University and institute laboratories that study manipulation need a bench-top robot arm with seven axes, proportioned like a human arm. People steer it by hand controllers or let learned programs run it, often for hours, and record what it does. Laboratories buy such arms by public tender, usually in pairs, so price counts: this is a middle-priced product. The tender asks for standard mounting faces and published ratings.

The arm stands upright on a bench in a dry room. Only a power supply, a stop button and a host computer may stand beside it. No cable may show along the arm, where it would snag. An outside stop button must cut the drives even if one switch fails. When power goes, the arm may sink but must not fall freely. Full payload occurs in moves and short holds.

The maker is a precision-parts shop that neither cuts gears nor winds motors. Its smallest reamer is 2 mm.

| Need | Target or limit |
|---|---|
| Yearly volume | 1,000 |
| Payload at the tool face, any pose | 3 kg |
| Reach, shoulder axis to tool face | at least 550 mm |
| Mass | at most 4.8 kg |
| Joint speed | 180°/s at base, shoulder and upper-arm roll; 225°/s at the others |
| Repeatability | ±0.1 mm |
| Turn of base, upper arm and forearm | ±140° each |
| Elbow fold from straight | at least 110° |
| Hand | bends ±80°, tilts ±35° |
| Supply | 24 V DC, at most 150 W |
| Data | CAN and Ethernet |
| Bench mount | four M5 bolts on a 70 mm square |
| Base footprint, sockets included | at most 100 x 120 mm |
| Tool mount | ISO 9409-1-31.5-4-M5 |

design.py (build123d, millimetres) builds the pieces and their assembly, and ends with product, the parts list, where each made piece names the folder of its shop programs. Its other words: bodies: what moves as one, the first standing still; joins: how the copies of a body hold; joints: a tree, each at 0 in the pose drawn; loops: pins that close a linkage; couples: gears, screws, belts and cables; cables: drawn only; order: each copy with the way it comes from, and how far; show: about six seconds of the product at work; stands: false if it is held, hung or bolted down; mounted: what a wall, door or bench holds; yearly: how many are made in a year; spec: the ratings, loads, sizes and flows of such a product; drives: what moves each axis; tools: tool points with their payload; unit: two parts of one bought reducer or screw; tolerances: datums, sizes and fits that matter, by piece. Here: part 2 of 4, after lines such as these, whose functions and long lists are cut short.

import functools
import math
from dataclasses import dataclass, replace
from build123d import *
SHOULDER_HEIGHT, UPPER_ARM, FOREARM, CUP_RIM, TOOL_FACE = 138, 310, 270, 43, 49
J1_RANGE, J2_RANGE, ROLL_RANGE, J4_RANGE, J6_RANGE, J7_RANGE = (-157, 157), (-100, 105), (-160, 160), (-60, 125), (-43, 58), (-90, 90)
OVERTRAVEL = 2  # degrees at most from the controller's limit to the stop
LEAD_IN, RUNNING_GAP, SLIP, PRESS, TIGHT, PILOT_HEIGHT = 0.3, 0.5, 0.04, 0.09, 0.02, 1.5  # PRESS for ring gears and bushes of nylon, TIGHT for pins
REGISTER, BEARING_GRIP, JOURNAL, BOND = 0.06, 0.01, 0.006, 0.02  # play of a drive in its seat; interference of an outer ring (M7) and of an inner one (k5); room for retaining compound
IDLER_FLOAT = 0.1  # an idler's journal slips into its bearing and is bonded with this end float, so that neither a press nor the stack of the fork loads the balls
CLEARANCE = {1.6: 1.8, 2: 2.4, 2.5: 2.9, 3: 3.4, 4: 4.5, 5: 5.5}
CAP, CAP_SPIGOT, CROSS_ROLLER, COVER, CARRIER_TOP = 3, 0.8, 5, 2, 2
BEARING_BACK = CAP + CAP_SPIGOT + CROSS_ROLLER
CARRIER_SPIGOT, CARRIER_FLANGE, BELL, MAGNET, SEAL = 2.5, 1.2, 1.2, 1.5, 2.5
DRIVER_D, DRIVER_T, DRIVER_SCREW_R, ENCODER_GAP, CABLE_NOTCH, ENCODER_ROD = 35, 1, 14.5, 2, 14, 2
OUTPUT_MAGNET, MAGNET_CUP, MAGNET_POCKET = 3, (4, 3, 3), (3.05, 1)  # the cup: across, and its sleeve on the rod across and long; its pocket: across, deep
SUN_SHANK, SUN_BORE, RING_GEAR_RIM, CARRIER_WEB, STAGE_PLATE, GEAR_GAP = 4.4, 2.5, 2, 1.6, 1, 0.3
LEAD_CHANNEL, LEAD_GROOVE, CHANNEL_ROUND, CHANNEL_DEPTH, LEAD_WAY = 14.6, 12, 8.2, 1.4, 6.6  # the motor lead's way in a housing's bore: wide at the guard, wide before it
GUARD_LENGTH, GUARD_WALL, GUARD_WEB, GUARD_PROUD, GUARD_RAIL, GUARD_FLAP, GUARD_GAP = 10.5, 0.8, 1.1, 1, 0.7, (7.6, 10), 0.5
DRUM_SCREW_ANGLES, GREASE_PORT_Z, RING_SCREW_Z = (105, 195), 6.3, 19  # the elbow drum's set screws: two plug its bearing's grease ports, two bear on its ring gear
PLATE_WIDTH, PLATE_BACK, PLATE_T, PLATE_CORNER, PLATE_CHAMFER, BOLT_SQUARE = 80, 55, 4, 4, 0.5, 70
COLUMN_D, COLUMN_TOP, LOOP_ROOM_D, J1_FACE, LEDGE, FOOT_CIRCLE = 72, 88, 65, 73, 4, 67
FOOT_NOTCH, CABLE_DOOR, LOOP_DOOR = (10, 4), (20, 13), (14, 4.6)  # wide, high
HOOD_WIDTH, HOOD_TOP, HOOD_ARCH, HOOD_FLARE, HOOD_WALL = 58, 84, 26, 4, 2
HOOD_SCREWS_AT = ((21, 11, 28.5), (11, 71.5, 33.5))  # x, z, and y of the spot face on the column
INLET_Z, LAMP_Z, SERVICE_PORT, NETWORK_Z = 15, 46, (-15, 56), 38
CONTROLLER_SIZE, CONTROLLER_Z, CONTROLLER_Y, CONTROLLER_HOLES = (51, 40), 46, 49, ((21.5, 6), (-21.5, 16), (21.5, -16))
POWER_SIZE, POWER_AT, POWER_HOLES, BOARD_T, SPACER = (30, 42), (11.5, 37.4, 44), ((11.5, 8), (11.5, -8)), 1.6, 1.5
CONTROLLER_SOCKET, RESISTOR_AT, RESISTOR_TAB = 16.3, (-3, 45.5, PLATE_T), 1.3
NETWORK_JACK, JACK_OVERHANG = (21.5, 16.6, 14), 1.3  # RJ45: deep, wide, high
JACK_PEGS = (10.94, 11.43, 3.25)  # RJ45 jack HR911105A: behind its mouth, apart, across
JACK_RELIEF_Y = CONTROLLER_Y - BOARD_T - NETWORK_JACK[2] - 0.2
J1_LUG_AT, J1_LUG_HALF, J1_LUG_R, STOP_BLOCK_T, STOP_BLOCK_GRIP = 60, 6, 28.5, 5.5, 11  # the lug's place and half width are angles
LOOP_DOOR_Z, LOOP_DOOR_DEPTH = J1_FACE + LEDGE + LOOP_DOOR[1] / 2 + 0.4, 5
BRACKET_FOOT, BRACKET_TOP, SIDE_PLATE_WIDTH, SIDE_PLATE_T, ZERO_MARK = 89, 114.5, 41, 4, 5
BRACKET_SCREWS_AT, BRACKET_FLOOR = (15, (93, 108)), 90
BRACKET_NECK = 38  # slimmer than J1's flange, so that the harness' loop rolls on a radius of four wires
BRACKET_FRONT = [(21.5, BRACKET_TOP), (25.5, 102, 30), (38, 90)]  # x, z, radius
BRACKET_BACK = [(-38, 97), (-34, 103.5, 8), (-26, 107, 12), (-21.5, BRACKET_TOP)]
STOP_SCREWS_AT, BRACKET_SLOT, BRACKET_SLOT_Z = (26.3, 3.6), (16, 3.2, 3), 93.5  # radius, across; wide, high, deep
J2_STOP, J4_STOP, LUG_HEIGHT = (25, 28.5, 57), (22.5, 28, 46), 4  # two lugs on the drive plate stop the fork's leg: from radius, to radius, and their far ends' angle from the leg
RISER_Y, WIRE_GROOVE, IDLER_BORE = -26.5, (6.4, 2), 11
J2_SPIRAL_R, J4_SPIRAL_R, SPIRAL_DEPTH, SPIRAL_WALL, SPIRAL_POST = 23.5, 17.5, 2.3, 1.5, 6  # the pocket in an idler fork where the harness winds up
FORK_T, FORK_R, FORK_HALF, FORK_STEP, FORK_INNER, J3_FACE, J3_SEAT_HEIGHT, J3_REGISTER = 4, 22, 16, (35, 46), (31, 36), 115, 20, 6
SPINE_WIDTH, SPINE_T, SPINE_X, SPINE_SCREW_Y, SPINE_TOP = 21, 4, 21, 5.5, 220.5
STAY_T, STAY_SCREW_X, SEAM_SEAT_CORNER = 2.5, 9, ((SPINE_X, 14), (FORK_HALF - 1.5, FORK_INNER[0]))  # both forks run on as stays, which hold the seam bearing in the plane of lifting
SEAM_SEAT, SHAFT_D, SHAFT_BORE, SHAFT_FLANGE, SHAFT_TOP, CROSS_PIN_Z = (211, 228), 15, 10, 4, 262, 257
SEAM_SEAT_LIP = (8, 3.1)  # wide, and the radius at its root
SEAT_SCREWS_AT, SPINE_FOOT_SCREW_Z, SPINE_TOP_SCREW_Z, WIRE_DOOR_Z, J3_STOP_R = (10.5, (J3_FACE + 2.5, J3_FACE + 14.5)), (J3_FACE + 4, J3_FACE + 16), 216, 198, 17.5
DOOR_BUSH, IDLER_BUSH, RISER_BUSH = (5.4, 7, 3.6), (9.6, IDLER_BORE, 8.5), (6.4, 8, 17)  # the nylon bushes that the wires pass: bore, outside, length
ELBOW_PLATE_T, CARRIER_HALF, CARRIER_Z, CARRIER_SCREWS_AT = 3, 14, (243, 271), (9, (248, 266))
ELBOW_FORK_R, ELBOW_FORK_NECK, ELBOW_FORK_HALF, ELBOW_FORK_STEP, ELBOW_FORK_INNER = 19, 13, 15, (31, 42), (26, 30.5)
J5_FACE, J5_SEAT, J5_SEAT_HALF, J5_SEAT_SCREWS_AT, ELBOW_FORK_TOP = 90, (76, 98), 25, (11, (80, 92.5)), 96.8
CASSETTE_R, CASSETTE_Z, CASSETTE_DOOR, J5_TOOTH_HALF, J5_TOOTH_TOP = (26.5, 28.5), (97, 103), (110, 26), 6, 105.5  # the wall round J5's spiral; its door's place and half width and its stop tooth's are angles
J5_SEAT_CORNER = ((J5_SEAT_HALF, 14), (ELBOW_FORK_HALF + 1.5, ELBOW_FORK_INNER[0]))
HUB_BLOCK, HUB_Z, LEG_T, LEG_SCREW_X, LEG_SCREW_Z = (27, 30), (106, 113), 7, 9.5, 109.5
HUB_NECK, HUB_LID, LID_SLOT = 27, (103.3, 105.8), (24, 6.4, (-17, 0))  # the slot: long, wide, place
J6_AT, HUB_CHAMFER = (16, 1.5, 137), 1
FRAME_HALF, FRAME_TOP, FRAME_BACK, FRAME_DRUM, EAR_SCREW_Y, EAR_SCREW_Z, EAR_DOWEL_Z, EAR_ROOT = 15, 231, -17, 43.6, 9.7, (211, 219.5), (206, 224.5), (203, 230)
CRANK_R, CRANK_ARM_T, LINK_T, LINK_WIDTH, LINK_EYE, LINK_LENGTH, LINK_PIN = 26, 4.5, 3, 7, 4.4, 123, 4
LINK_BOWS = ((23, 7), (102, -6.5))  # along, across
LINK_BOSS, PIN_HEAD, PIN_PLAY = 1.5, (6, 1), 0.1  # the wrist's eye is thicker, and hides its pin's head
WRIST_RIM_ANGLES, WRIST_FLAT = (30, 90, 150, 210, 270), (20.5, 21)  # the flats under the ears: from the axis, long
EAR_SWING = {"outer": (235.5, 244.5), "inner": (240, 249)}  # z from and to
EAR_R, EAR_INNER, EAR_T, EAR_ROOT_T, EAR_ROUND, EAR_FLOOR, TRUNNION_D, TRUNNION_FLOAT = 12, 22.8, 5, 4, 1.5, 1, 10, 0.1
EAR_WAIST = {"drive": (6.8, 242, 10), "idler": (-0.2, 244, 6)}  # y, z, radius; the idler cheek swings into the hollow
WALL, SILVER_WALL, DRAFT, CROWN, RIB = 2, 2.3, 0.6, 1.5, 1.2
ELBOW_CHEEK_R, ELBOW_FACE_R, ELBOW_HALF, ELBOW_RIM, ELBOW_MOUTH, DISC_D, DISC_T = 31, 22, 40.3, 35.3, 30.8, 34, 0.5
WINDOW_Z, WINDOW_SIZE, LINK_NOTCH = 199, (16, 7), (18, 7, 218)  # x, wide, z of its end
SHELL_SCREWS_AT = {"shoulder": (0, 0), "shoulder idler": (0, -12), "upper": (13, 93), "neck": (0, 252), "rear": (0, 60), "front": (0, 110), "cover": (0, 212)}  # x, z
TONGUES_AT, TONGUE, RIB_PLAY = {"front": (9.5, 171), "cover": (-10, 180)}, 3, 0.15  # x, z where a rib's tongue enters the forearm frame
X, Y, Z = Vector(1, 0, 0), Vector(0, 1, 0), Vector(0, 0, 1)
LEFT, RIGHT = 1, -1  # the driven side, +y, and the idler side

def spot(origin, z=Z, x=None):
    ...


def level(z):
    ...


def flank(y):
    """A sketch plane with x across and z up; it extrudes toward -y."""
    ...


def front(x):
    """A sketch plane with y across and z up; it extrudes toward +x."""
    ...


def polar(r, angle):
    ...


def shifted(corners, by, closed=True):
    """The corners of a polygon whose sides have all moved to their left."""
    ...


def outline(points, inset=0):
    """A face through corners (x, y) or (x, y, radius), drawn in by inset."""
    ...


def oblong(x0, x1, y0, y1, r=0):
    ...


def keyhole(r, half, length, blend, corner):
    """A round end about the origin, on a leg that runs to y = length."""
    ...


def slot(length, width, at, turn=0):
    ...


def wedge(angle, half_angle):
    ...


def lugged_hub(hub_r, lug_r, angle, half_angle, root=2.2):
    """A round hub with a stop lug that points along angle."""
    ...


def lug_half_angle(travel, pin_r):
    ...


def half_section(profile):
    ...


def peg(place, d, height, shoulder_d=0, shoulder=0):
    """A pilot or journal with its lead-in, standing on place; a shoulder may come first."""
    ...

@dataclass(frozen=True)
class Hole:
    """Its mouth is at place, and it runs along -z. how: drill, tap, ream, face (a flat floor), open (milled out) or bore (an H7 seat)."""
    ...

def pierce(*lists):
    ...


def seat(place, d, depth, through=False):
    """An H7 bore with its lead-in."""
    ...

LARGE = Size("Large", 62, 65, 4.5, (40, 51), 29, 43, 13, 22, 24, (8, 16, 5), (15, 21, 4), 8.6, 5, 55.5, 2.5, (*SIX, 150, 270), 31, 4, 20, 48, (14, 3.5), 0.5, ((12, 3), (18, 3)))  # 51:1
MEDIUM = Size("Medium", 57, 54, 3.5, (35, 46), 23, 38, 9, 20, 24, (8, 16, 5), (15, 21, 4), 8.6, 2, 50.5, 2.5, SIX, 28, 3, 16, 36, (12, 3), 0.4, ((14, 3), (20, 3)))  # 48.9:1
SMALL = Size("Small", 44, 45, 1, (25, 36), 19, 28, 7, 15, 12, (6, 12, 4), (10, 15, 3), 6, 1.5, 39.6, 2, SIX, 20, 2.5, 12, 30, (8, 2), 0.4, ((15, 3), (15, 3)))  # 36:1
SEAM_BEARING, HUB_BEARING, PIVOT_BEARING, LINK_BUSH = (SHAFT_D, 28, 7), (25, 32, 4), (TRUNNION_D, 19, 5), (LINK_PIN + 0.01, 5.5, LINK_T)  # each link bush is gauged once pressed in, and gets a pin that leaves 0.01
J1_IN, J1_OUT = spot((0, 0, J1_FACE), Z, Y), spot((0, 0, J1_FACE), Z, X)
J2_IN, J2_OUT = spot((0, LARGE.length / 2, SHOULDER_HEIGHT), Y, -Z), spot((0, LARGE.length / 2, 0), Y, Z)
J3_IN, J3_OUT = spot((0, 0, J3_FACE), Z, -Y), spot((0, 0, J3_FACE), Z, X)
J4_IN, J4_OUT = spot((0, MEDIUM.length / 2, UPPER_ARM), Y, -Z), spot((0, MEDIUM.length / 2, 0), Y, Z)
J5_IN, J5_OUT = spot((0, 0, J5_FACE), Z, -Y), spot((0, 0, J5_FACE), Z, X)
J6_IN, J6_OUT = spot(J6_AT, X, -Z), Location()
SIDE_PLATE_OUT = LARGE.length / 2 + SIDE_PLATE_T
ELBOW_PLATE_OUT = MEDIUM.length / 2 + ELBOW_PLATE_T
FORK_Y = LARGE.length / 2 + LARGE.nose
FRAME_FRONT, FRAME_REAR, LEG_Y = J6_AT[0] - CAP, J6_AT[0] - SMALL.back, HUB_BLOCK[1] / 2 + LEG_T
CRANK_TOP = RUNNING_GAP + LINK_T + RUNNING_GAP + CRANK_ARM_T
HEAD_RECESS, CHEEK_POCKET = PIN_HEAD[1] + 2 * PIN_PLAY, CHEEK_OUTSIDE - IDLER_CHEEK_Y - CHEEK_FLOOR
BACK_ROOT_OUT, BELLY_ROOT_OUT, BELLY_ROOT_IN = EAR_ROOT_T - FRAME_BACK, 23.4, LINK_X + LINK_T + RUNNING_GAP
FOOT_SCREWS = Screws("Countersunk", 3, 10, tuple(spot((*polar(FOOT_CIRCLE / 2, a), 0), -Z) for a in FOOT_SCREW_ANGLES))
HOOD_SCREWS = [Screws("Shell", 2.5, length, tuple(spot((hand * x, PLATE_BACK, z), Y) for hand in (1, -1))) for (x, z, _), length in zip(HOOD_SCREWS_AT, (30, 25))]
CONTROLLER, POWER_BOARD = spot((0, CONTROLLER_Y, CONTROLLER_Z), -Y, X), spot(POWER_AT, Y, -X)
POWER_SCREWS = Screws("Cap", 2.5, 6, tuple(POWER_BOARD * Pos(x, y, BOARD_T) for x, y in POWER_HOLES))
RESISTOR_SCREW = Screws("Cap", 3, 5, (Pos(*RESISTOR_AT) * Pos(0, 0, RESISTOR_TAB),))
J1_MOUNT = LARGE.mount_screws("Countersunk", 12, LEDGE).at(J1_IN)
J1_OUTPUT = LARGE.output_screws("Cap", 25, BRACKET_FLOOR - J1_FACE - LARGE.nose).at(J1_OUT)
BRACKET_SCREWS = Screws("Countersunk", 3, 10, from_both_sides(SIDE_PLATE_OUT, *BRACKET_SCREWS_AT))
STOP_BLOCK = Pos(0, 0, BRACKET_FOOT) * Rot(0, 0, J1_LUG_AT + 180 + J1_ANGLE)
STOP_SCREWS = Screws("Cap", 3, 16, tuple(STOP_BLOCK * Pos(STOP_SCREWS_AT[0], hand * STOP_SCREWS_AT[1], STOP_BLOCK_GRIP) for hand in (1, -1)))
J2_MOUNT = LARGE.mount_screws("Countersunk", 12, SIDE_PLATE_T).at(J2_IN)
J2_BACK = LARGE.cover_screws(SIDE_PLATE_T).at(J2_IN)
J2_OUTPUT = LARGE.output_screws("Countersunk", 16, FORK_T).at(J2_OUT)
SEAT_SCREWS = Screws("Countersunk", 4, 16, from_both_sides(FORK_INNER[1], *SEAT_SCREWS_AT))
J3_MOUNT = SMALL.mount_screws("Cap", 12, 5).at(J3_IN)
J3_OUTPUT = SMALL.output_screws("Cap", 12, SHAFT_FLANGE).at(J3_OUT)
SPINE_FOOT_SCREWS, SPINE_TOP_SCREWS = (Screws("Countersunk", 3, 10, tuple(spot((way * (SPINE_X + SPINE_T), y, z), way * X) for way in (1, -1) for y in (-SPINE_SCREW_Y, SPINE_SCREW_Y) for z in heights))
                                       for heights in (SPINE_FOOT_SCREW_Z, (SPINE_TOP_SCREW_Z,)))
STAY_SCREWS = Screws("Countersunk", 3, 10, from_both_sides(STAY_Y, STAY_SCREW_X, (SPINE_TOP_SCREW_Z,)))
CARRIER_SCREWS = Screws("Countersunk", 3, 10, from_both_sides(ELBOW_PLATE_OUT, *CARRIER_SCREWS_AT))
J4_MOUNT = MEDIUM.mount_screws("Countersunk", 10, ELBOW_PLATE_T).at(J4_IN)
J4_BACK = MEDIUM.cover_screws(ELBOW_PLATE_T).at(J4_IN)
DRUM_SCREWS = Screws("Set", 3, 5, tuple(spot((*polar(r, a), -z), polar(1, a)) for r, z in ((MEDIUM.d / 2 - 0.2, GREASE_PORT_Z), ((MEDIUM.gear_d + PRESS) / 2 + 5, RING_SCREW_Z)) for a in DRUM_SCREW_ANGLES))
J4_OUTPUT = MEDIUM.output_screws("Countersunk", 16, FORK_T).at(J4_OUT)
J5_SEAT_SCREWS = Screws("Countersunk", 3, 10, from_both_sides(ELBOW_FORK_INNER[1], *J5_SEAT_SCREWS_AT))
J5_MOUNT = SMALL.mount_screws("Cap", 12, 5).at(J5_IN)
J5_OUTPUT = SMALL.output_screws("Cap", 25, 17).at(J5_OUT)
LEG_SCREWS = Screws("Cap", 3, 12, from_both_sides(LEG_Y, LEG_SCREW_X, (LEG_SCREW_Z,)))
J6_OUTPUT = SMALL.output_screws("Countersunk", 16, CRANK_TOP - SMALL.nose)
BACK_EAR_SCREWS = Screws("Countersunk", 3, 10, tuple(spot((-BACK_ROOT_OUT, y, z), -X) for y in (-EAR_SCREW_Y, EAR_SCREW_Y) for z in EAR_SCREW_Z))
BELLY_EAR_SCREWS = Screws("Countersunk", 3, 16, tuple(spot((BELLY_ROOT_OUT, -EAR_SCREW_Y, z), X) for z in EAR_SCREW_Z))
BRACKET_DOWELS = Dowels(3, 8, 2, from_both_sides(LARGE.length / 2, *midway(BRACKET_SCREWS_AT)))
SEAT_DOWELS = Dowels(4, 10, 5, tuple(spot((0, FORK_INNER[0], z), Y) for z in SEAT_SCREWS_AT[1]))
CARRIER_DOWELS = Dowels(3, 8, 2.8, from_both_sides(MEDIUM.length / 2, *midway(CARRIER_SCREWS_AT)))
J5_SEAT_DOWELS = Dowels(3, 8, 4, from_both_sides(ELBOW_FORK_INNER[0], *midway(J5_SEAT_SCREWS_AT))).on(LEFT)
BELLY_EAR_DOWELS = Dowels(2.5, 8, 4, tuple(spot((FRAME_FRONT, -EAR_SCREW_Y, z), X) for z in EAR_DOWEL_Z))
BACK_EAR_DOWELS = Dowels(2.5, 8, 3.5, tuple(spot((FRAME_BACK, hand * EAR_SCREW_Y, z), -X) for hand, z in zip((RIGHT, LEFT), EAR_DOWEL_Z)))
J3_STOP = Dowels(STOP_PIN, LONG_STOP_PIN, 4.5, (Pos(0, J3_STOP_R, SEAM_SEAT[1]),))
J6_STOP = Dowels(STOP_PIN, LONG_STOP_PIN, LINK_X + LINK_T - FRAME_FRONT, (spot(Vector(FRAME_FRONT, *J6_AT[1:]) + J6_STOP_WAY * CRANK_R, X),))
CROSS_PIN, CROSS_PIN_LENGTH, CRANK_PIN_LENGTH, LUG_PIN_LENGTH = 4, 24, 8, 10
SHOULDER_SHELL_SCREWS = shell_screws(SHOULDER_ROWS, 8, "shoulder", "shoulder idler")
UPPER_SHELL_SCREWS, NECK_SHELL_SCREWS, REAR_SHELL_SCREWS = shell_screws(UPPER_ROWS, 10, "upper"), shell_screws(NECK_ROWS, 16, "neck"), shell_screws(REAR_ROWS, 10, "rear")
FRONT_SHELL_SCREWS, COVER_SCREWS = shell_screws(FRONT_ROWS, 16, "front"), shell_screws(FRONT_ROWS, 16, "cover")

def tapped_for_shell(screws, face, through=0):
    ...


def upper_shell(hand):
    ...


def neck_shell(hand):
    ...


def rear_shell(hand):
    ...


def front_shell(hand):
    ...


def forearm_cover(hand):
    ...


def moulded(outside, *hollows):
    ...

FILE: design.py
def make_upper_arm_shell(hand):
    return moulded(*upper_shell(hand))


def make_neck_shell(hand):
    return moulded(*neck_shell(hand))


def make_rear_forearm_shell(hand):
    return moulded(*rear_shell(hand))


def make_front_forearm_shell(hand):
    return moulded(*front_shell(hand))


def make_forearm_cover(hand):
    return moulded(*forearm_cover(hand))


def make_elbow_disc():
    with BuildPart() as disc:
        with BuildSketch():
            Circle(DISC_D / 2)
        extrude(amount=DISC_T)
    return disc.part


def make_window():
    with BuildPart() as window:
        with BuildSketch():
            RectangleRounded(WINDOW_SIZE[0] - SLIP, WINDOW_SIZE[1] - SLIP, 0.3)
        extrude(amount=1.5)
    return window.part


CONTROLLER_SCREWS = [CONTROLLER * Pos(x, y, BOARD_T) for x, y in CONTROLLER_HOLES]


@functools.cache
def connector_housing():
    """Its outer body, the room in it less its bosses, and the pins of the cavity."""
    def arch(y, inset, foot):
        half = HOOD_WIDTH / 2
        return (flank(y) * outline([(-half, foot), (half, foot), (half, HOOD_TOP, HOOD_ARCH), (-half, HOOD_TOP, HOOD_ARCH)], inset)).outer_wire()

    def hood(wall, foot):
        steps = ((17 - wall, -HOOD_FLARE), (29, -0.4), (PLATE_BACK - wall - 1, 0.1), (PLATE_BACK - wall, 0.8))
        return Solid.make_loft([arch(y, by + wall, foot - by + 0.012 * (y - 17)) for y, by in steps], ruled=True)

    column = Solid.make_cylinder(COLUMN_D / 2 + 0.1, 200, level(-50)) & Solid.make_box(100, 40, 200, Plane((-50, 15, -50)))
    posts = [spot((p.position.X, y, z), Y) * Solid.make_cone(2.9, 3.3, PLATE_BACK - y) for screws, (_, z, y) in zip(HOOD_SCREWS, HOOD_SCREWS_AT) for p in screws.places]
    bosses = [p * Pos(0, 0, -BOARD_T) * Rot(180, 0, 0) * Solid.make_cone(2.2, 2.3, 5) for p in CONTROLLER_SCREWS]
    pilots = [p * Pos(0, 0, -6.8) * Solid.make_cylinder(0.88, 6.8) for p in CONTROLLER_SCREWS]
    room = hood(HOOD_WALL, -40).fuse(column).cut(*posts, *bosses).fuse(*pilots)
    pins = [p * Solid.revolve(half_section([(0, y - PLATE_BACK), (1.45, y - PLATE_BACK), (1.7, -1.1), (2.8, 0), (2.9, 2), (0, 2)]), 360, Axis.Z) for screws, (_, _, y) in zip(HOOD_SCREWS, HOOD_SCREWS_AT) for p in screws.places]
    face = flank(PLATE_BACK + 1)
    ports = [Face(Wire.make_circle(6.1)).translate((0, INLET_Z)), Face(Wire.make_circle(1.5)).translate((0, LAMP_Z)), outline(oblong(-4, 4, -2.5, 2.5, 1)).translate(SERVICE_PORT)]
    return [hood(0, PLATE_T), room, *pins, *(Solid.extrude(face * port, -Y * (HOOD_WALL + 1)) for port in ports)]


def network_window():
    y, (_, wide, high) = CONTROLLER_Y - BOARD_T, NETWORK_JACK
    rim = lambda x, grow: (front(x) * outline(oblong(y - high, y, NETWORK_Z - wide / 2, NETWORK_Z + wide / 2), -grow)).outer_wire()
    return Solid.make_loft([rim(4 - HOOD_WIDTH / 2, 0.2), rim(-HOOD_WIDTH, 0.8)], ruled=True)


def make_connector_housing():
    return moulded(*connector_housing(), network_window())


# ---------------------------------------------------------------- the drives' own pieces

def housing_profile(k):
    r, land = k.bore / 2, -k.gear_end - CARRIER_SPIGOT
    return [(r, -CAP, LEAD_IN), (k.d / 2, -CAP, 0.2), (k.d / 2, -k.back, 0.2), (r, -k.back, LEAD_IN), (r, land), (k.gear_d / 2, land, LEAD_IN), (k.gear_d / 2, -BEARING_BACK, LEAD_IN), (r, -BEARING_BACK)]


def cable_notch(k):
    return level(-k.back) * outline(oblong(k.bore / 4, k.d, -CABLE_NOTCH / 2, CABLE_NOTCH / 2))


def lead_channel(k, turn):
    """Along the bore, outside the rotor's reach: a groove for the motor lead, and behind it the wider seat of its guard."""
    for wide, end in ((LEAD_GROOVE, k.gear_end + CARRIER_SPIGOT), (LEAD_CHANNEL, k.guard_back - GUARD_LENGTH)):
        yield turn * (level(-end) * slot(wide, CHANNEL_ROUND, (k.bore / 2 + CHANNEL_DEPTH - CHANNEL_ROUND / 2, 0), 90)), k.back - end


def housing_holes(k, turn, mounted=True):
    cover_plate = {LARGE: SIDE_PLATE_T, MEDIUM: ELBOW_PLATE_T}.get(k, 0)
    mounts = k.mount_screws("Cap", CAP + 2 * k.m, 0).at(turn).tapped(CAP) if mounted else []
    return [*k.cap_screws().at(turn).tapped(CAP), *mounts, *k.cover_screws(cover_plate).at(turn).tapped(cover_plate + COVER)]


def make_housing(k):
    with BuildPart() as housing:
        revolve(half_section(housing_profile(k)), Axis.Z)
        extrude(cable_notch(k), k.back - k.board + 0.4, mode=Mode.SUBTRACT)
        for floor, depth in lead_channel(k, Location()):
            extrude(floor, depth, -Z, mode=Mode.SUBTRACT)
        pierce(housing_holes(k, Location()), k.mount_dowels().tight(CAP), k.radial_screws().heads((k.d - k.bore) / 2) if k == LARGE else [])
        if k == MEDIUM:
            pierce([Hole(spot((*polar(k.d / 2, a), -z), polar(1, a)), DRUM_SCREWS.m, (k.d - k.gear_d) / 2 + 0.2, "tap", True) for z in (GREASE_PORT_Z, RING_SCREW_Z) for a in DRUM_SCREW_ANGLES])
    return housing.part


def make_lead_guard():
    """It shuts the motor lead into its channel, and its flap covers the rotor's back. x = 0 is the housing's bore, and y runs toward the reducer."""
    web, (reach, wide) = GUARD_WEB - GUARD_PROUD, GUARD_FLAP
    with BuildPart() as guard:
        with BuildSketch(flank(0)):
            add(slot(LEAD_CHANNEL - SLIP, CHANNEL_ROUND - SLIP, (CHANNEL_DEPTH - CHANNEL_ROUND / 2, 0), 90))
            add(outline(oblong(-GUARD_PROUD, GUARD_RAIL, -LEAD_CHANNEL, LEAD_CHANNEL)), mode=Mode.INTERSECT)
            add(outline(oblong(web, 5, -LEAD_WAY / 2, LEAD_WAY / 2, 0.3)), mode=Mode.SUBTRACT)
        extrude(amount=GUARD_LENGTH, dir=Y, taper=DRAFT)
        extrude(flank(0) * outline(oblong(-GUARD_PROUD - reach, web - 0.3, -wide / 2, wide / 2, 0.2)), GUARD_WALL, Y, taper=DRAFT)
    return guard.part


def cap_profile(k):
    seal, spigot, end = k.flange_d / 2 + 2, (k.bore - SLIP) / 2, -CAP - CAP_SPIGOT
    return [(k.flange_d / 2 + RUNNING_GAP, 0), (k.d / 2, 0, 0.2), (k.d / 2, -CAP), (spigot, -CAP), (spigot, end, LEAD_IN), (seal, end, LEAD_IN), (seal, -CAP_SPIGOT), (k.flange_d / 2 + RUNNING_GAP, -CAP_SPIGOT)]


def make_bearing_cap(k):
    with BuildPart() as cap:
        revolve(half_section(cap_profile(k)), Axis.Z)
        pierce(k.cap_screws().heads(CAP), k.mount_screws("Cap", 0, 0).passing(0, CAP), k.mount_dowels().at(Pos(0, 0, -CAP)).loose(CAP))
    return cap.part


def flange_profile(k):
    nose, end = (k.cross_roller[0] + SLIP) / 2, -CAP - CAP_SPIGOT
    return [(k.pilot / 2, k.nose, LEAD_IN), (k.flange_d / 2, k.nose, LEAD_IN), (k.flange_d / 2, end, LEAD_IN), (nose, end, LEAD_IN), (nose, -CARRIER_TOP), (k.pilot / 2, -CARRIER_TOP)]


def make_output_flange(k):
    with BuildPart() as flange:
        revolve(half_section(flange_profile(k)), Axis.Z)
        pierce(k.output_screws("Cap", 0, 0).passing(0, k.web), k.output_dowels().tight(through=k.web))
    return flange.part


def stator_carrier_profile(k):
    _, outside, width = k.rotor_bearing
    face, flange, tube, r = -k.gear_end, -k.gear_end - CARRIER_SPIGOT, (k.stator_bore - SLIP) / 2, (outside + BOND) / 2
    outer = [((k.gear_d - BOND) / 2, face, LEAD_IN), ((k.gear_d - BOND) / 2, flange), (k.bore / 2 - 0.2, flange), (k.bore / 2 - 0.2, flange - CARRIER_FLANGE), (tube + 1, flange - CARRIER_FLANGE), (tube + 1, -k.stator_front), (tube, -k.stator_front), (tube, -k.stator_back, LEAD_IN)]
    return [(r, face, LEAD_IN), *outer, (r, -k.stator_back, LEAD_IN), (r, width - k.hub_front), (r - 0.8, width - k.hub_front), (r - 0.8, face - width), (r, face - width)]


def make_stator_carrier(k):
    """It is bonded in, and so are both rings of its bearings, which thus keep their clearance."""
    with BuildPart() as carrier:
        revolve(half_section(stator_carrier_profile(k)), Axis.Z)
        extrude(level(-k.gear_end - CARRIER_SPIGOT) * outline(oblong(k.stator_bore / 2 + 1.5, k.d, -LEAD_WAY / 2, LEAD_WAY / 2, 3.1)), CARRIER_FLANGE, -Z, mode=Mode.SUBTRACT)
    return carrier.part


def rotor_shaft_profile(k):
    r, collar, bore = (k.rotor_bearing[0] - BOND) / 2, k.rotor_bearing[0] / 2 + 0.8, SUN_SHANK / 2
    return [(bore, 1 - k.gear_end, LEAD_IN), (collar, 1 - k.gear_end), (collar, -k.gear_end), (r, -k.gear_end), (r, -k.bell_back, LEAD_IN), (bore, -k.bell_back)]


def make_rotor_shaft(k):
    with BuildPart() as shaft:
        revolve(half_section(rotor_shaft_profile(k)), Axis.Z)
    return shaft.part


def magnet_cup_profile():
    (d, neck, sleeve), (pocket, deep), bore = MAGNET_CUP, MAGNET_POCKET, (ENCODER_ROD + BOND) / 2
    return [(bore, sleeve, 0.2), (neck / 2, sleeve), (neck / 2, 0.7), (d / 2, 0), (d / 2, -deep), (pocket / 2, -deep), (pocket / 2, 0), (bore, 0)]


def make_magnet_cup():
    """It centres the output's magnet on the end of its rod."""
    with BuildPart() as cup:
        revolve(half_section(magnet_cup_profile()), Axis.Z)
    return cup.part


def cover_profile(k):
    _, outside, width = k.idler_bearing
    spigot, r = (k.bore - SLIP) / 2, (outside - BEARING_GRIP) / 2
    return [(r - 1, -k.board), (spigot, -k.board, LEAD_IN), (spigot, -k.back), (k.d / 2, -k.back), (k.d / 2, -k.length, 0.2), (r, -k.length, LEAD_IN), (r, width - k.length), (r - 1, width - k.length)]


def cover_pockets(k):
    """The room over the board, and its deeper part round the idler bearing's boss."""
    with BuildSketch() as upper:
        Circle(k.bore / 2 - k.skirt)
        with PolarLocations(0, 2):
            add(outline(oblong(-2.3, 2.3, DRIVER_SCREW_R - 2.3, k.d, 1)), mode=Mode.SUBTRACT)
        fillet(upper.vertices().filter_by(lambda v: abs(v.X) < 3 and abs(v.Y) > DRIVER_SCREW_R), 2.1)
    with BuildSketch() as deeper:
        Circle(k.bore / 2 - k.skirt)
        Circle(k.idler_bearing[1] / 2 + 1.2, mode=Mode.SUBTRACT)
        Rectangle(4.6, k.d, mode=Mode.SUBTRACT)
        fillet(deeper.vertices().filter_by(lambda v: abs(v.X) < 3), 2.1)
    return upper.sketch, deeper.sketch


def make_rear_cover(k):
    upper, deeper = cover_pockets(k)
    with BuildPart() as cover:
        revolve(half_section(cover_profile(k)), Axis.Z)
        extrude(level(-k.board) * upper, k.room - k.idler_bearing[2] - 0.6, -Z, mode=Mode.SUBTRACT)
        extrude(level(-k.board) * deeper, k.room - COVER, -Z, mode=Mode.SUBTRACT)
        extrude(level(-k.back) * outline(oblong(k.bore / 2 - k.skirt - 2.5, k.d, -CABLE_NOTCH / 2, CABLE_NOTCH / 2)), k.room - COVER, Z, mode=Mode.SUBTRACT)
        pierce(k.board_screws().tapped(DRIVER_T), k.cover_screws().heads(COVER) if k == SMALL else k.cover_screws().passing(0, COVER),
               k.radial_screws().tapped((k.d - k.bore) / 2 - 0.2) if k == LARGE else [])
    return cover.part


def make_driver_board():
    with BuildPart() as board:
        with BuildSketch():
            Circle(DRIVER_D / 2)
            with Locations((0, DRIVER_SCREW_R), (0, -DRIVER_SCREW_R)):
                Circle(1.1, mode=Mode.SUBTRACT)
        extrude(amount=DRIVER_T)
    return board.part


def pilot(k, output):
    """The boss by which a link sits in a drive's output flange."""
    return peg(output * Pos(0, 0, k.nose) * Rot(180, 0, 0), k.pilot - SLIP, PILOT_HEIGHT)


# ---------------------------------------------------------------- base

def make_base_plate():
    with BuildPart() as plate:
        extrude(outline(oblong(-PLATE_WIDTH / 2, PLATE_WIDTH / 2, -PLATE_WIDTH / 2, PLATE_BACK, PLATE_CORNER)), PLATE_T)
        chamfer(plate.edges().group_by(Axis.Z)[-1], PLATE_CHAMFER)
        bolts = [Hole(Pos(x, y, PLATE_T), CLEARANCE[5], PLATE_T, through=True) for x, y in oblong(-BOLT_SQUARE / 2, BOLT_SQUARE / 2, -BOLT_SQUARE / 2, BOLT_SQUARE / 2)]  # four M5 on 70 x 70
        pierce(bolts, FOOT_SCREWS.heads(PLATE_T), RESISTOR_SCREW.tapped(RESISTOR_TAB, PLATE_T))
    return plate.part


def column_profile():
    r, bore, ledge = COLUMN_D / 2, LARGE.d / 2 + 0.05, LARGE.flange_d / 2 + 1
    return [(J1_LUG_R, COLUMN_TOP), (r, COLUMN_TOP, 0.5), (r, PLATE_T), (bore, PLATE_T, 0.5), (bore, J1_FACE), (ledge, J1_FACE), (ledge, J1_FACE + LEDGE), (J1_LUG_R, J1_FACE + LEDGE)]


def loop_room():
    """The room for the harness' loop; J1's stop lug is left standing on its wall."""
    with BuildSketch() as sketch:
        Circle(LOOP_ROOM_D / 2)
        add(wedge(J1_LUG_AT, J1_LUG_HALF), mode=Mode.SUBTRACT)
        Circle(J1_LUG_R)
        fillet(sketch.vertices().filter_by(lambda v: math.hypot(v.X, v.Y) > J1_LUG_R + 1 and v.Y > 1), 2.1)
    return level(COLUMN_TOP) * sketch.sketch


def loop_door():
    return flank(COLUMN_D / 2) * slot(*LOOP_DOOR, (0, LOOP_DOOR_Z))


def jack_relief():  # room for the network jack
    half = NETWORK_JACK[1] / 2 + 1
    return flank(JACK_RELIEF_Y) * outline(oblong(-20, NETWORK_JACK[0] - JACK_OVERHANG - CONTROLLER_SIZE[0] / 2 + 1, NETWORK_Z - half, NETWORK_Z + half, 2.2))


def make_base_column():
    with BuildPart() as column:
        revolve(half_section(column_profile()), Axis.Z)
        for (wide, high), way in ((FOOT_NOTCH, -1), (CABLE_DOOR, 1)):
            extrude(level(PLATE_T) * outline(oblong(-wide / 2, wide / 2, way * COLUMN_D / 4, way * COLUMN_D)), high, Z, mode=Mode.SUBTRACT)
        extrude(loop_room(), COLUMN_TOP - J1_FACE - LEDGE, -Z, mode=Mode.SUBTRACT)
        extrude(loop_door(), LOOP_DOOR_DEPTH, -Y, mode=Mode.SUBTRACT)
        extrude(jack_relief(), 5, Y, mode=Mode.SUBTRACT)
        facing = lambda p, y, d: Hole(spot((p.position.X, COLUMN_D / 2 + 0.2, p.position.Z), Y), d, COLUMN_D / 2 + 0.2 - y, "face")
        for screws, (_, _, y) in zip(HOOD_SCREWS, HOOD_SCREWS_AT):
            pierce([facing(p, y, 7) for p in screws.places], screws.tapped(PLATE_BACK - y, 6.5))
        pierce([facing(p, POWER_AT[1] - SPACER, 6) for p in POWER_SCREWS.places], POWER_SCREWS.tapped(BOARD_T + SPACER, 5))
        pierce(FOOT_SCREWS.tapped(PLATE_T), J1_MOUNT.heads(LEDGE), LARGE.mount_dowels().at(J1_IN).loose(LEDGE))
    return column.part


def rectangular_board(size, holes, hole_d, top_corner=1):
    with BuildPart() as board:
        with BuildSketch() as sketch:
            Rectangle(*size)
            fillet(sketch.vertices().group_by(Axis.Y)[0], 1)
            fillet(sketch.vertices().group_by(Axis.Y)[-1], top_corner)
            with Locations(*holes):
                Circle(hole_d / 2, mode=Mode.SUBTRACT)
        extrude(amount=BOARD_T)
    return board.part


def make_controller_board():
    with BuildPart() as board:
        add(rectangular_board(CONTROLLER_SIZE, CONTROLLER_HOLES, 2.7))
        with BuildSketch(), Locations((JACK_PEGS[0] - JACK_OVERHANG - CONTROLLER_SIZE[0] / 2, NETWORK_Z - CONTROLLER_Z)), GridLocations(0, JACK_PEGS[1], 1, 2):
            Circle(JACK_PEGS[2] / 2)
        extrude(amount=BOARD_T, mode=Mode.SUBTRACT)
    return board.part


def make_power_board():
    return rectangular_board(POWER_SIZE, POWER_HOLES, 2.7, 3)

# ---------------------------------------------------------------- shoulder

def bracket_flank():
    """Seen along y: two slopes, and the saddle for the J2 drum."""
    with BuildSketch() as sketch:
        add(outline([*BRACKET_FRONT, (38, 80), (-38, 80), *BRACKET_BACK]))
        with Locations((0, SHOULDER_HEIGHT)):
            Circle(LARGE.d / 2 + 0.3, mode=Mode.SUBTRACT)
    return flank(COLUMN_D / 2) * sketch.sketch


def bracket_slot():
    return front(-COLUMN_D / 2) * slot(*BRACKET_SLOT[:2], (0, BRACKET_SLOT_Z))


def make_shoulder_bracket():
    half = LARGE.length / 2
    with BuildPart() as bracket:
        with BuildSketch(level(BRACKET_FOOT)) as plan:
            Circle(COLUMN_D / 2)
            Rectangle(COLUMN_D, 2 * half, mode=Mode.INTERSECT)
            Rectangle(SIDE_PLATE_WIDTH, 2 * half)
            fillet(plan.vertices().filter_by(lambda v: abs(abs(v.X) - SIDE_PLATE_WIDTH / 2) < 1e-6 and abs(v.Y) < half - 0.1), 5.2)
        extrude(amount=BRACKET_TOP - BRACKET_FOOT)
        extrude(bracket_flank(), COLUMN_D, -Y, mode=Mode.INTERSECT)
        with BuildSketch(level(BRACKET_FOOT)):
            Circle(BRACKET_NECK / 2)
        extrude(amount=J1_FACE + LARGE.nose - BRACKET_FOOT)
        add(pilot(LARGE, J1_OUT))
        extrude(bracket_slot(), BRACKET_SLOT[2], X, mode=Mode.SUBTRACT)
        tall = BRACKET_TOP - BRACKET_FOOT
        riser = Hole(Pos(0, RISER_Y, BRACKET_TOP), RISER_BUSH[1], tall, "ream", True)  # the harness rises here
        well = Hole(Pos(0, 0, BRACKET_TOP), 20, BRACKET_TOP - BRACKET_FOOT + 5, "face")
        pierce(J1_OUTPUT.heads(BRACKET_FLOOR - J1_FACE - LARGE.nose, BRACKET_TOP - BRACKET_FLOOR), STOP_SCREWS.heads(STOP_BLOCK_GRIP, tall - STOP_BLOCK_GRIP), [riser, well],
               BRACKET_SCREWS.tapped(SIDE_PLATE_T), BRACKET_DOWELS.tight(), LARGE.output_dowels().at(J1_OUT).loose())
    return bracket.part


def make_stop_block():
    outside, inside = LOOP_ROOM_D / 2 - 0.7, BRACKET_NECK / 2 + RUNNING_GAP
    with BuildPart() as block:
        with BuildSketch() as plan:
            add(wedge(0, 180 - J1_RANGE[1] - OVERTRAVEL - J1_LUG_HALF))
            Circle(outside, mode=Mode.INTERSECT)
            Circle(inside, mode=Mode.SUBTRACT)
            fillet(plan.vertices().filter_by(lambda v: abs(v.Y) > 1), 1.8)
        extrude(amount=-STOP_BLOCK_T)
        pierce(STOP_SCREWS.at(STOP_BLOCK.inverse()).tapped(STOP_BLOCK_GRIP, STOP_BLOCK_T))
    return block.part


def stop_lugs(stop, half, travel):
    """Seen along y: a lug beside the fork's leg at each end of its travel."""
    inner, outer, reach = stop
    with BuildSketch() as sketch:
        for end, way in zip(travel, (-1, 1)):
            with Locations(Rot(0, 0, -end - way * OVERTRAVEL / 2)):
                add(outline([(way * half, half / math.tan(math.radians(reach))), (way * half, 2 * outer), polar(2 * outer, 90 - way * reach)]))
        Circle(outer, mode=Mode.INTERSECT)
        Circle(inner, mode=Mode.SUBTRACT)
    return sketch.sketch


def make_shoulder_plate(hand):
    outside = hand * SIDE_PLATE_OUT
    with BuildPart() as plate:
        extrude(Pos(0, outside, SHOULDER_HEIGHT) * (flank(0) * keyhole(LARGE.d / 2, SIDE_PLATE_WIDTH / 2, BRACKET_FOOT - SHOULDER_HEIGHT, 6, 0.5)), SIDE_PLATE_T, -hand * Y)
        extrude(flank(outside) * slot(2 * ZERO_MARK, 1.1, (0, BRACKET_FOOT), 90), 0.3, -hand * Y, mode=Mode.SUBTRACT)
        if hand == LEFT:
            extrude(Pos(0, outside, SHOULDER_HEIGHT) * (flank(0) * stop_lugs(J2_STOP, FORK_HALF, J2_RANGE)), LUG_HEIGHT, Y)
        centre = Hole(spot((0, outside, SHOULDER_HEIGHT), hand * Y), LARGE.flange_d + 1 if hand == LEFT else LARGE.idler_bearing[1] - 2, SIDE_PLATE_T, "open", True)
        pierce([centre], (J2_MOUNT if hand == LEFT else J2_BACK).heads(SIDE_PLATE_T), BRACKET_SCREWS.on(hand).heads(SIDE_PLATE_T), BRACKET_DOWELS.on(hand).loose(), LARGE.mount_dowels().at(J2_IN).on(hand).loose(SIDE_PLATE_T))
    return plate.part


# ---------------------------------------------------------------- upper arm and elbow

def fork(k, hand, r, neck, half, step, inner, top, window, spiral, holes, posts=(), stay=0):
    """A round blade on the drive's flange or in its idler bearing, which steps in to a long blade. The harness winds up in the idler's outer face."""
    face = k.length / 2 + k.nose
    outside = flank(hand * (face + FORK_T))
    with BuildPart() as part:
        extrude(outside * keyhole(r if hand == LEFT else spiral + SPIRAL_WALL, neck, step[1], 12, 2), FORK_T, -hand * Y)
        extrude(flank(hand * face) * outline(oblong(-half, half, *step, 2)), face - inner[0], -hand * Y)
        extrude(flank(hand * inner[1]) * outline(oblong(-half, half, step[0], top, 2)[:2] + oblong(-half, half, step[0], top, 0 if stay else 2)[2:]), inner[1] - inner[0], -hand * Y)
        if stay:
            extrude(flank(hand * inner[0]) * outline([(-half, top), (half, top), (half, stay, 2), (-half, stay, 2)]), STAY_T, hand * Y)
        for z0, z1 in window:
            extrude(flank(hand * inner[1]) * outline(oblong(6 - half, half - 6, z0, z1, 5.2)), inner[1] - inner[0], -hand * Y, mode=Mode.SUBTRACT)
        if hand == LEFT:
            output = spot((0, k.length / 2, 0), Y, Z)
            add(pilot(k, output))
            pierce(k.output_dowels().at(output).loose(FORK_T))
        else:
            d, _, width = k.idler_bearing
            add(peg(spot((0, -face, 0), Y), d - SLIP, k.nose + width, d + 2, k.nose - IDLER_FLOAT))
            with BuildSketch(outside):
                Circle(spiral)
                for at in posts:
                    with Locations(at):
                        Circle(SPIRAL_POST / 2, mode=Mode.SUBTRACT)
            extrude(amount=-SPIRAL_DEPTH, mode=Mode.SUBTRACT)
            extrude(outside * outline(oblong(-WIRE_GROOVE[0] / 2, WIRE_GROOVE[0] / 2, 0, step[1] + 1)), SPIRAL_DEPTH, Y, mode=Mode.SUBTRACT)
            pierce([Hole(spot((0, SPIRAL_DEPTH - face - FORK_T, 0), -Y), IDLER_BORE, FORK_T - SPIRAL_DEPTH + k.nose + width, "ream", True, IDLER_BORE + 2)])
        pierce(*holes)
    return part.part


def make_shoulder_fork(hand):
    holes = [SEAT_SCREWS.on(hand).heads(FORK_INNER[1] - FORK_INNER[0]), J2_OUTPUT.on(hand).heads(FORK_T), tapped_for_shell(UPPER_SHELL_SCREWS.on(hand), FORK_INNER[1], FORK_INNER[1] - FORK_INNER[0]),
             tapped_for_shell(SHOULDER_SHELL_SCREWS.on(hand), FORK_Y + FORK_T, FORK_T + PILOT_HEIGHT * (hand == LEFT)), SEAT_DOWELS.on(hand).loose(FORK_INNER[1] - FORK_INNER[0]), STAY_SCREWS.on(hand).heads(STAY_T)]
    return fork(LARGE, hand, FORK_R, FORK_HALF, FORK_HALF, FORK_STEP, FORK_INNER, J3_FACE + J3_SEAT_HEIGHT, [(50, 86)], J2_SPIRAL_R, holes, [SHELL_SCREWS_AT["shoulder idler"]], SPINE_TOP)


def make_j3_seat():
    with BuildPart() as part:
        extrude(level(J3_FACE) * outline(oblong(-SPINE_X, SPINE_X, -FORK_INNER[0], FORK_INNER[0], 5)), J3_SEAT_HEIGHT)
        extrude(level(J3_FACE) * outline(oblong(-FORK_HALF, FORK_HALF, -FORK_INNER[0], FORK_INNER[0])), J3_REGISTER, -Z)
        pierce(seat(spot((0, 0, J3_FACE - J3_REGISTER), -Z), SMALL.d + REGISTER, J3_REGISTER))
        centre = Hole(Pos(0, 0, J3_FACE + J3_SEAT_HEIGHT), SMALL.flange_d + 1, J3_SEAT_HEIGHT, "open", True)
        pierce([centre], J3_MOUNT.heads(5, J3_SEAT_HEIGHT - 5), SEAT_SCREWS.tapped(FORK_INNER[1] - FORK_INNER[0]), SPINE_FOOT_SCREWS.tapped(SPINE_T, 8.5))
        pierce(SEAT_DOWELS.tight(), SMALL.mount_dowels().at(J3_IN).loose())
    return part.part


def make_spine_bar():
    toward = lambda screws: replace(screws, places=tuple(p for p in screws.places if p.position.X > 0))
    with BuildPart() as bar:
        extrude(front(SPINE_X) * outline(oblong(-SPINE_WIDTH / 2, SPINE_WIDTH / 2, J3_FACE + 0.3, SPINE_TOP, 1)), SPINE_T)
        pierce(toward(SPINE_FOOT_SCREWS).heads(SPINE_T), toward(SPINE_TOP_SCREWS).heads(SPINE_T))
    return bar.part


def octagon(corners, r=3):
    quarter = [(*corner, r) for corner in corners]
    half = [*quarter, *((-x, y, r) for x, y, r in quarter[::-1])]
    return outline([*half, *((-x, -y, r) for x, y, r in half)])


def make_seam_bearing_seat():
    """Two lips stop it on the spine bars' ends. Its bearing slips down the shaft and is bonded there with retaining compound, so that no press force goes through the J3 drive."""
    (foot, top), (_, outside, width), (lip, root) = SEAM_SEAT, SEAM_BEARING, SEAM_SEAT_LIP
    with BuildPart() as part:
        extrude(level(foot) * octagon(SEAM_SEAT_CORNER), SPINE_TOP - foot)
        with BuildSketch(level(SPINE_TOP)) as plan:
            add(octagon(SEAM_SEAT_CORNER))
            RectangleRounded(2 * (SPINE_X + SPINE_T), lip, 0.5)
            fillet(plan.vertices().filter_by(lambda v: abs(abs(v.X) - SPINE_X) < 1e-6 and abs(v.Y) < lip), root)
        extrude(amount=top - SPINE_TOP)
        pierce([Hole(Pos(0, 0, top), outside - 4, top - foot, "open", True)], seat(Pos(0, 0, top), outside - BEARING_GRIP, width), J3_STOP.tight(), SPINE_TOP_SCREWS.tapped(SPINE_T), STAY_SCREWS.tapped(STAY_T))
    return part.part


def j3_shaft_profile():
    face, r, bore, boss = J3_FACE + SMALL.nose, SHAFT_D / 2, SHAFT_BORE / 2, (SMALL.pilot - SLIP) / 2
    return [(bore, SHAFT_TOP, 0.5), (r - SLIP / 2, SHAFT_TOP, 0.5), (r - SLIP / 2, SEAM_SEAT[1] + 0.5), (r - BOND / 2, SEAM_SEAT[1]), (r - BOND / 2, face + SHAFT_FLANGE), (13.5, face + SHAFT_FLANGE, LEAD_IN), (13.5, face, LEAD_IN), (boss, face), (boss, face - PILOT_HEIGHT, LEAD_IN), (bore, face - PILOT_HEIGHT)]


def make_j3_shaft():
    with BuildPart() as shaft:
        revolve(half_section(j3_shaft_profile()), Axis.Z)
        mouth = lambda z: spot((SHAFT_D / 2 + 0.2, 0, z), X)
        pierce(J3_OUTPUT.heads(SHAFT_FLANGE), SMALL.output_dowels().at(J3_OUT).loose(SHAFT_FLANGE))
        pierce([Hole(mouth(WIRE_DOOR_Z), DOOR_BUSH[1], 4.5, "ream", True), Hole(mouth(CROSS_PIN_Z), CROSS_PIN, SHAFT_D + 0.4, "ream", True)])
    return shaft.part


def make_elbow_carrier():
    foot, (block, top) = SEAM_SEAT[1], CARRIER_Z
    with BuildPart() as carrier:
        extrude(level(block) * outline(oblong(-CARRIER_HALF, CARRIER_HALF, -MEDIUM.length / 2, MEDIUM.length / 2, 1)), top - block)
        extrude(level(block) * lugged_hub(CARRIER_HALF - 0.5, J3_STOP_R + 2, 270, lug_half_angle(ROLL_RANGE[1], J3_STOP_R)), block - foot - 0.6, -Z)
        with BuildSketch(level(foot)):
            Circle(SHAFT_D / 2 + 2)
        extrude(amount=0.6)
        under = spot((0, 0, foot), -Z)
        pierce([Hole(under, SHAFT_BORE + 1, top - foot, through=True)], seat(under, SHAFT_D, SHAFT_TOP - foot + 0.5), [Hole(spot((CARRIER_HALF, 0, CROSS_PIN_Z), X), CROSS_PIN - TIGHT, 2 * CARRIER_HALF, "ream", True)],
               CARRIER_SCREWS.tapped(ELBOW_PLATE_T), CARRIER_DOWELS.tight(), tapped_for_shell(NECK_SHELL_SCREWS, MEDIUM.length / 2))
    return carrier.part


def make_elbow_plate(hand):
    outside = hand * ELBOW_PLATE_OUT
    with BuildPart() as plate:
        extrude(Pos(0, outside, UPPER_ARM) * (flank(0) * keyhole(MEDIUM.d / 2, CARRIER_HALF, CARRIER_Z[0] - UPPER_ARM, 3.2, 1)), ELBOW_PLATE_T, -hand * Y)
        if hand == LEFT:
            extrude(Pos(0, outside, UPPER_ARM) * (flank(0) * stop_lugs(J4_STOP, ELBOW_FORK_NECK, J4_RANGE)), LUG_HEIGHT, Y)
        centre = Hole(spot((0, outside, UPPER_ARM), hand * Y), MEDIUM.flange_d + 1 if hand == LEFT else MEDIUM.idler_bearing[1] - 2, ELBOW_PLATE_T, "open", True)
        shell = NECK_SHELL_SCREWS.on(hand)
        pierce([centre], (J4_MOUNT if hand == LEFT else J4_BACK).heads(ELBOW_PLATE_T), CARRIER_SCREWS.on(hand).heads(ELBOW_PLATE_T), shell.passing(abs(shell.places[0].position.Y) - ELBOW_PLATE_OUT, ELBOW_PLATE_T))
        pierce(CARRIER_DOWELS.on(hand).loose(ELBOW_PLATE_T), MEDIUM.mount_dowels().at(J4_IN).on(hand).loose(ELBOW_PLATE_T))
    return plate.part


# ---------------------------------------------------------------- forearm

def make_elbow_fork(hand):
    blade = ELBOW_FORK_INNER[1] - ELBOW_FORK_INNER[0]
    holes = [J5_SEAT_SCREWS.on(hand).heads(blade), J5_SEAT_DOWELS.on(hand).loose(blade), J4_OUTPUT.on(hand).heads(FORK_T), tapped_for_shell(REAR_SHELL_SCREWS.on(hand), ELBOW_FORK_INNER[1], blade)]
    return fork(MEDIUM, hand, ELBOW_FORK_R, ELBOW_FORK_NECK, ELBOW_FORK_HALF, ELBOW_FORK_STEP, ELBOW_FORK_INNER, ELBOW_FORK_TOP, [(44.5, 56)] if hand == RIGHT else [], J4_SPIRAL_R, holes)


def make_j5_seat():
    """The hub bearing is bonded in with play, and so settles on the drive's axis. The harness winds up inside the wall, and the stop tooth stands on it."""
    (foot, top), (_, outside, width), y = J5_SEAT, HUB_BEARING, ELBOW_FORK_INNER[0]
    with BuildPart() as part:
        extrude(level(foot) * octagon(J5_SEAT_CORNER), CASSETTE_Z[0] - foot)
        with BuildSketch(level(CASSETTE_Z[0])):
            Circle(CASSETTE_R[1])
        extrude(amount=J5_TOOTH_TOP - CASSETTE_Z[0])
        with BuildSketch(level(top)):
            Circle(CASSETTE_R[0])
            add(wedge(*CASSETTE_DOOR))
        extrude(amount=J5_TOOTH_TOP - top, mode=Mode.SUBTRACT)
        with BuildSketch(level(CASSETTE_Z[1])):
            Circle(CASSETTE_R[1] + 1)
            add(wedge(0, J5_TOOTH_HALF), mode=Mode.SUBTRACT)
        extrude(amount=J5_TOOTH_TOP - CASSETTE_Z[1], mode=Mode.SUBTRACT)
        pierce(seat(spot((0, 0, foot), -Z), SMALL.d + REGISTER, J5_FACE - foot), [Hole(Pos(0, 0, top), outside - 2, top - J5_FACE, "open", True)], seat(Pos(0, 0, top), outside + REGISTER, width),
               J5_MOUNT.heads(5, top - J5_FACE - 5), J5_SEAT_DOWELS.tight(), SMALL.mount_dowels().at(J5_IN).loose(top - J5_FACE))
        for screws in (replace(J5_SEAT_SCREWS, places=J5_SEAT_SCREWS.places[k::2]) for k in (0, 1)):
            pierce(screws.tapped(ELBOW_FORK_INNER[1] - y, 8 * (screws.places[0].position.Z < J5_FACE)))
    return part.part


def make_forearm_hub():
    """Its neck is the spiral's core, and its lid shuts the spiral in and carries the stop lug."""
    face, bearing, top, (deep, wide), (under, over) = J5_FACE + SMALL.nose, J5_SEAT[1], HUB_Z[1], HUB_BLOCK, HUB_LID
    with BuildPart() as hub:
        extrude(level(over) * outline(oblong(-deep / 2, deep / 2, (SLIP - wide) / 2, (wide - SLIP) / 2, 2)), top - over)
        chamfer(hub.edges().group_by(Axis.Z)[-1], HUB_CHAMFER)
        extrude(level(under) * lugged_hub(CASSETTE_R[0] - RUNNING_GAP, CASSETTE_R[1], 180, 180 - ROLL_RANGE[1] - OVERTRAVEL - J5_TOOTH_HALF, 1.6), over - under)
        extrude(level(under) * slot(*LID_SLOT, 90), over - under, Z, mode=Mode.SUBTRACT)
        add(peg(spot((0, 0, under), -Z), HUB_BEARING[0] + JOURNAL, under - face, HUB_NECK, under - bearing))
        add(pilot(SMALL, J5_OUT))
        pierce(J5_OUTPUT.heads(17, top - face - 17), [Hole(Pos(0, 0, top), 12, top - bearing, "face")], LEG_SCREWS.tapped(LEG_T + SLIP / 2), SMALL.output_dowels().at(J5_OUT).loose())
    return hub.part


def make_forearm_frame():
    """It is the J6 drive's housing too."""
    (_, y, z), foot, gap = J6_AT, HUB_Z[0], HUB_BLOCK[1] / 2
    leg = [(gap - 8, HUB_Z[1]), (gap - 4.5, HUB_Z[1] + 2.7, 3.1), (gap, HUB_Z[1] + 2.7, 3.1), (gap, foot, 0.5), (LEG_Y, foot, 1)]  # between the legs a pad sits on the hub
    legs = [(-py, *rest) for py, *rest in leg[::-1]] + leg
    with BuildPart() as frame:
        with BuildSketch(front(FRAME_FRONT)) as plan:
            add(outline([*legs, (LEG_Y, z), (FRAME_HALF, z), (FRAME_HALF, FRAME_TOP, 2), (-FRAME_HALF, FRAME_TOP, 2), (-FRAME_HALF, z), (-LEG_Y + 4, z), (-LEG_Y, z - 16, 6)]))
            with Locations((y, z)):
                Circle(SMALL.d / 2)
            fillet(plan.vertices().filter_by(lambda v: abs(math.hypot(v.X - y, v.Y - z) - SMALL.d / 2) < 1e-6 and v.Y != z and v.X < y + SMALL.d / 2 - 0.01), 6)
        extrude(amount=FRAME_BACK - FRAME_FRONT)
        with BuildSketch(front(FRAME_BACK)):
            with Locations((y, z)):
                Circle(FRAME_DRUM / 2)
        extrude(amount=FRAME_REAR - FRAME_BACK)
        window = [(11.5, z + 30, 4.2), (11.5, EAR_ROOT[0] - 2, 4.2), (4.5, EAR_ROOT[0] - 2, 2), (4.5, FRAME_TOP - 5, 4.2)]
        extrude(front(FRAME_FRONT) * outline([*window, *((-py, pz, r) for py, pz, r in window[::-1])]), FRAME_BACK - FRAME_FRONT, mode=Mode.SUBTRACT)
        extrude(front(FRAME_BACK) * outline(oblong(-WIRE_GROOVE[0] / 2, WIRE_GROOVE[0] / 2, FRAME_TOP - 9, FRAME_TOP + 1)), 2 * WIRE_GROOVE[1], X, mode=Mode.SUBTRACT)
        k, rear = SMALL, J6_IN * spot((0, 0, -SMALL.back), -Z)
        pierce(seat(J6_IN * Pos(0, 0, -CAP), k.bore, BEARING_BACK - CAP), seat(rear, k.bore, k.back - k.gear_end - CARRIER_SPIGOT), seat(J6_IN * Pos(0, 0, -BEARING_BACK), k.gear_d, k.gear_end + CARRIER_SPIGOT - BEARING_BACK, True))
        extrude(J6_IN * cable_notch(k), k.back - k.board + 0.4, X, mode=Mode.SUBTRACT)
        for floor, depth in lead_channel(k, J6_IN):
            extrude(floor, depth, -X, mode=Mode.SUBTRACT)
        pierce(housing_holes(k, J6_IN, False), LEG_SCREWS.heads(LEG_T), BACK_EAR_SCREWS.tapped(EAR_ROOT_T), BELLY_EAR_SCREWS.tapped(BELLY_ROOT_OUT - FRAME_FRONT),
               tapped_for_shell(FRONT_SHELL_SCREWS, LEG_Y, LEG_T), tapped_for_shell(COVER_SCREWS, FRAME_HALF), BACK_EAR_DOWELS.tight(), BELLY_EAR_DOWELS.tight(), J6_STOP.tight())
        pierce([Hole(spot((tx, hand * FRAME_HALF, tz), hand * Y), TONGUE + 0.4, FRAME_HALF - window[0][0] + 0.5, through=True) for tx, tz in TONGUES_AT.values() for hand in (LEFT, RIGHT)])
    return frame.part


def make_crank():
    arm = CRANK_TOP - CRANK_ARM_T
    with BuildPart() as crank:
        extrude(level(arm) * Rot(0, 0, -90) * keyhole(13.5, 4.5, CRANK_R + 4, 8, 4.4), CRANK_ARM_T, Z)
        with BuildSketch(level(arm)):
            Circle(13.5)
        extrude(amount=SMALL.nose - arm)
        with BuildSketch(level(arm)):
            with Locations((CRANK_R, 0)):
                Circle(LINK_PIN / 2 + 0.7)
        extrude(amount=-RUNNING_GAP)
        add(pilot(SMALL, J6_OUT))
        pierce(J6_OUTPUT.heads(CRANK_TOP - SMALL.nose), SMALL.output_dowels().loose(CRANK_TOP - SMALL.nose), [Hole(Pos(CRANK_R, 0, CRANK_TOP), LINK_PIN - TIGHT, CRANK_ARM_T + RUNNING_GAP, "ream", True)])
    return crank.part


def make_link():
    line = [Vector(*p) for p in ((0, 0), *LINK_BOWS, (LINK_LENGTH, 0))]
    sides = [[(p.X, p.Y, 30)[:2 + (0 < k < 3)] for k, p in enumerate(shifted(line, way * LINK_WIDTH / 2, closed=False))] for way in (1, -1)]
    with BuildPart() as link:
        with BuildSketch(level(-LINK_BOSS)) as plan:
            add(outline(sides[0] + sides[1][::-1]))
            with Locations(line[0], line[-1]):
                Circle(LINK_EYE)
            fillet(plan.vertices().filter_by(lambda v: 0.5 < min(v.X, LINK_LENGTH - v.X) < LINK_EYE - 0.1), 6)
        extrude(amount=LINK_BOSS + LINK_T)
        extrude(outline(oblong(-LINK_WIDTH, LINK_LENGTH - LINK_EYE, -2 * LINK_WIDTH, 2 * LINK_WIDTH)), LINK_BOSS, -Z, mode=Mode.SUBTRACT)
        pierce(seat(Pos(0, 0, LINK_T), LINK_BUSH[1], LINK_T, True), [Hole(Pos(LINK_LENGTH, 0, LINK_T), LINK_BUSH[1], LINK_T + LINK_BOSS, "ream", True, recess=(PIN_HEAD[0] + 0.5, HEAD_RECESS))])
    return link.part


# ---------------------------------------------------------------- wrist and hand

BACK_EAR_ROOT = [(FRAME_HALF - 1, EAR_ROOT[0], 2), (FRAME_HALF - 1, EAR_ROOT[1], 6), EAR_WAIST["drive"]]
BELLY_EAR_ROOT = [(-5.5, EAR_ROOT[0], 2), (-5.5, 220, 10), (EAR_WAIST["drive"][0], 238, 12)]
BELLY_EAR_POST = [*BELLY_EAR_ROOT[:2], (2.7, 232, 2), (-10, 232, 2), (1 - FRAME_HALF, 227, 2), (1 - FRAME_HALF, EAR_ROOT[0], 2)]


def ear_plan(way):
    """Seen along x: the root, the waist, and the round end at the pivot."""
    root = BELLY_EAR_ROOT if way > 0 else BACK_EAR_ROOT
    end = [(EAR_R, FOREARM - 4, 25), (EAR_R, FOREARM + EAR_R, EAR_R - 0.01)]
    other = lambda points: [(-y, z, r) for y, z, r in points[::-1]]
    return outline([*root, *end, *other([(EAR_R, FOREARM - 8, 15), end[1]]), EAR_WAIST["idler"], *other(BACK_EAR_ROOT[:2])])


def ear_flank(way):
    """Seen along y: it leaves the shell's mouth and swings out round the drum."""
    inner, outer = (BELLY_ROOT_IN, BELLY_ROOT_OUT) if way > 0 else (-FRAME_BACK, BACK_ROOT_OUT)
    out = EAR_INNER + EAR_T
    points = [(inner, 200), (outer, 200), (outer, EAR_SWING["outer"][0], 5), (out, EAR_SWING["outer"][1], 14), (out, 290), (EAR_INNER, 290), (EAR_INNER, EAR_SWING["inner"][1], 14), (inner, EAR_SWING["inner"][0], 5)]
    return flank(FRAME_HALF) * outline([(way * x, *rest) for x, *rest in points])


def make_ear(way):
    out = EAR_INNER + EAR_T
    with BuildPart() as ear:
        extrude(front(way * out) * ear_plan(way), out - FRAME_FRONT, -way * X)
        fillet(ear.edges().group_by(Axis.X)[-1 if way > 0 else 0], EAR_ROUND)
        extrude(ear_flank(way), 2 * FRAME_HALF, -Y, mode=Mode.INTERSECT)
        if way > 0:  # a post lifts the belly ear over the link
            extrude(front(FRAME_FRONT) * outline(BELLY_EAR_POST), BELLY_ROOT_IN - FRAME_FRONT, X)
        screws, dowels, root = (BELLY_EAR_SCREWS, BELLY_EAR_DOWELS, BELLY_ROOT_OUT - FRAME_FRONT) if way > 0 else (BACK_EAR_SCREWS, BACK_EAR_DOWELS, EAR_ROOT_T)
        pierce(screws.heads(root), dowels.loose(root), seat(spot((way * EAR_INNER, 0, FOREARM), -way * X), PIVOT_BEARING[1] - BEARING_GRIP, EAR_T - EAR_FLOOR), [Hole(spot((way * out, 0, FOREARM), way * X), 1.5, EAR_FLOOR, through=True)])
        pierce([Hole(spot((way * (out - EAR_FLOOR), 0, FOREARM), -way * X), 15, 0.2, "face")])
    return ear.part


def wrist_flat(pad):
    """Seen along a trunnion: the flat that it stands on."""
    return pad * Face(Wire.make_rect(WRIST_FLAT[1], WRIST_FLAT[1]))
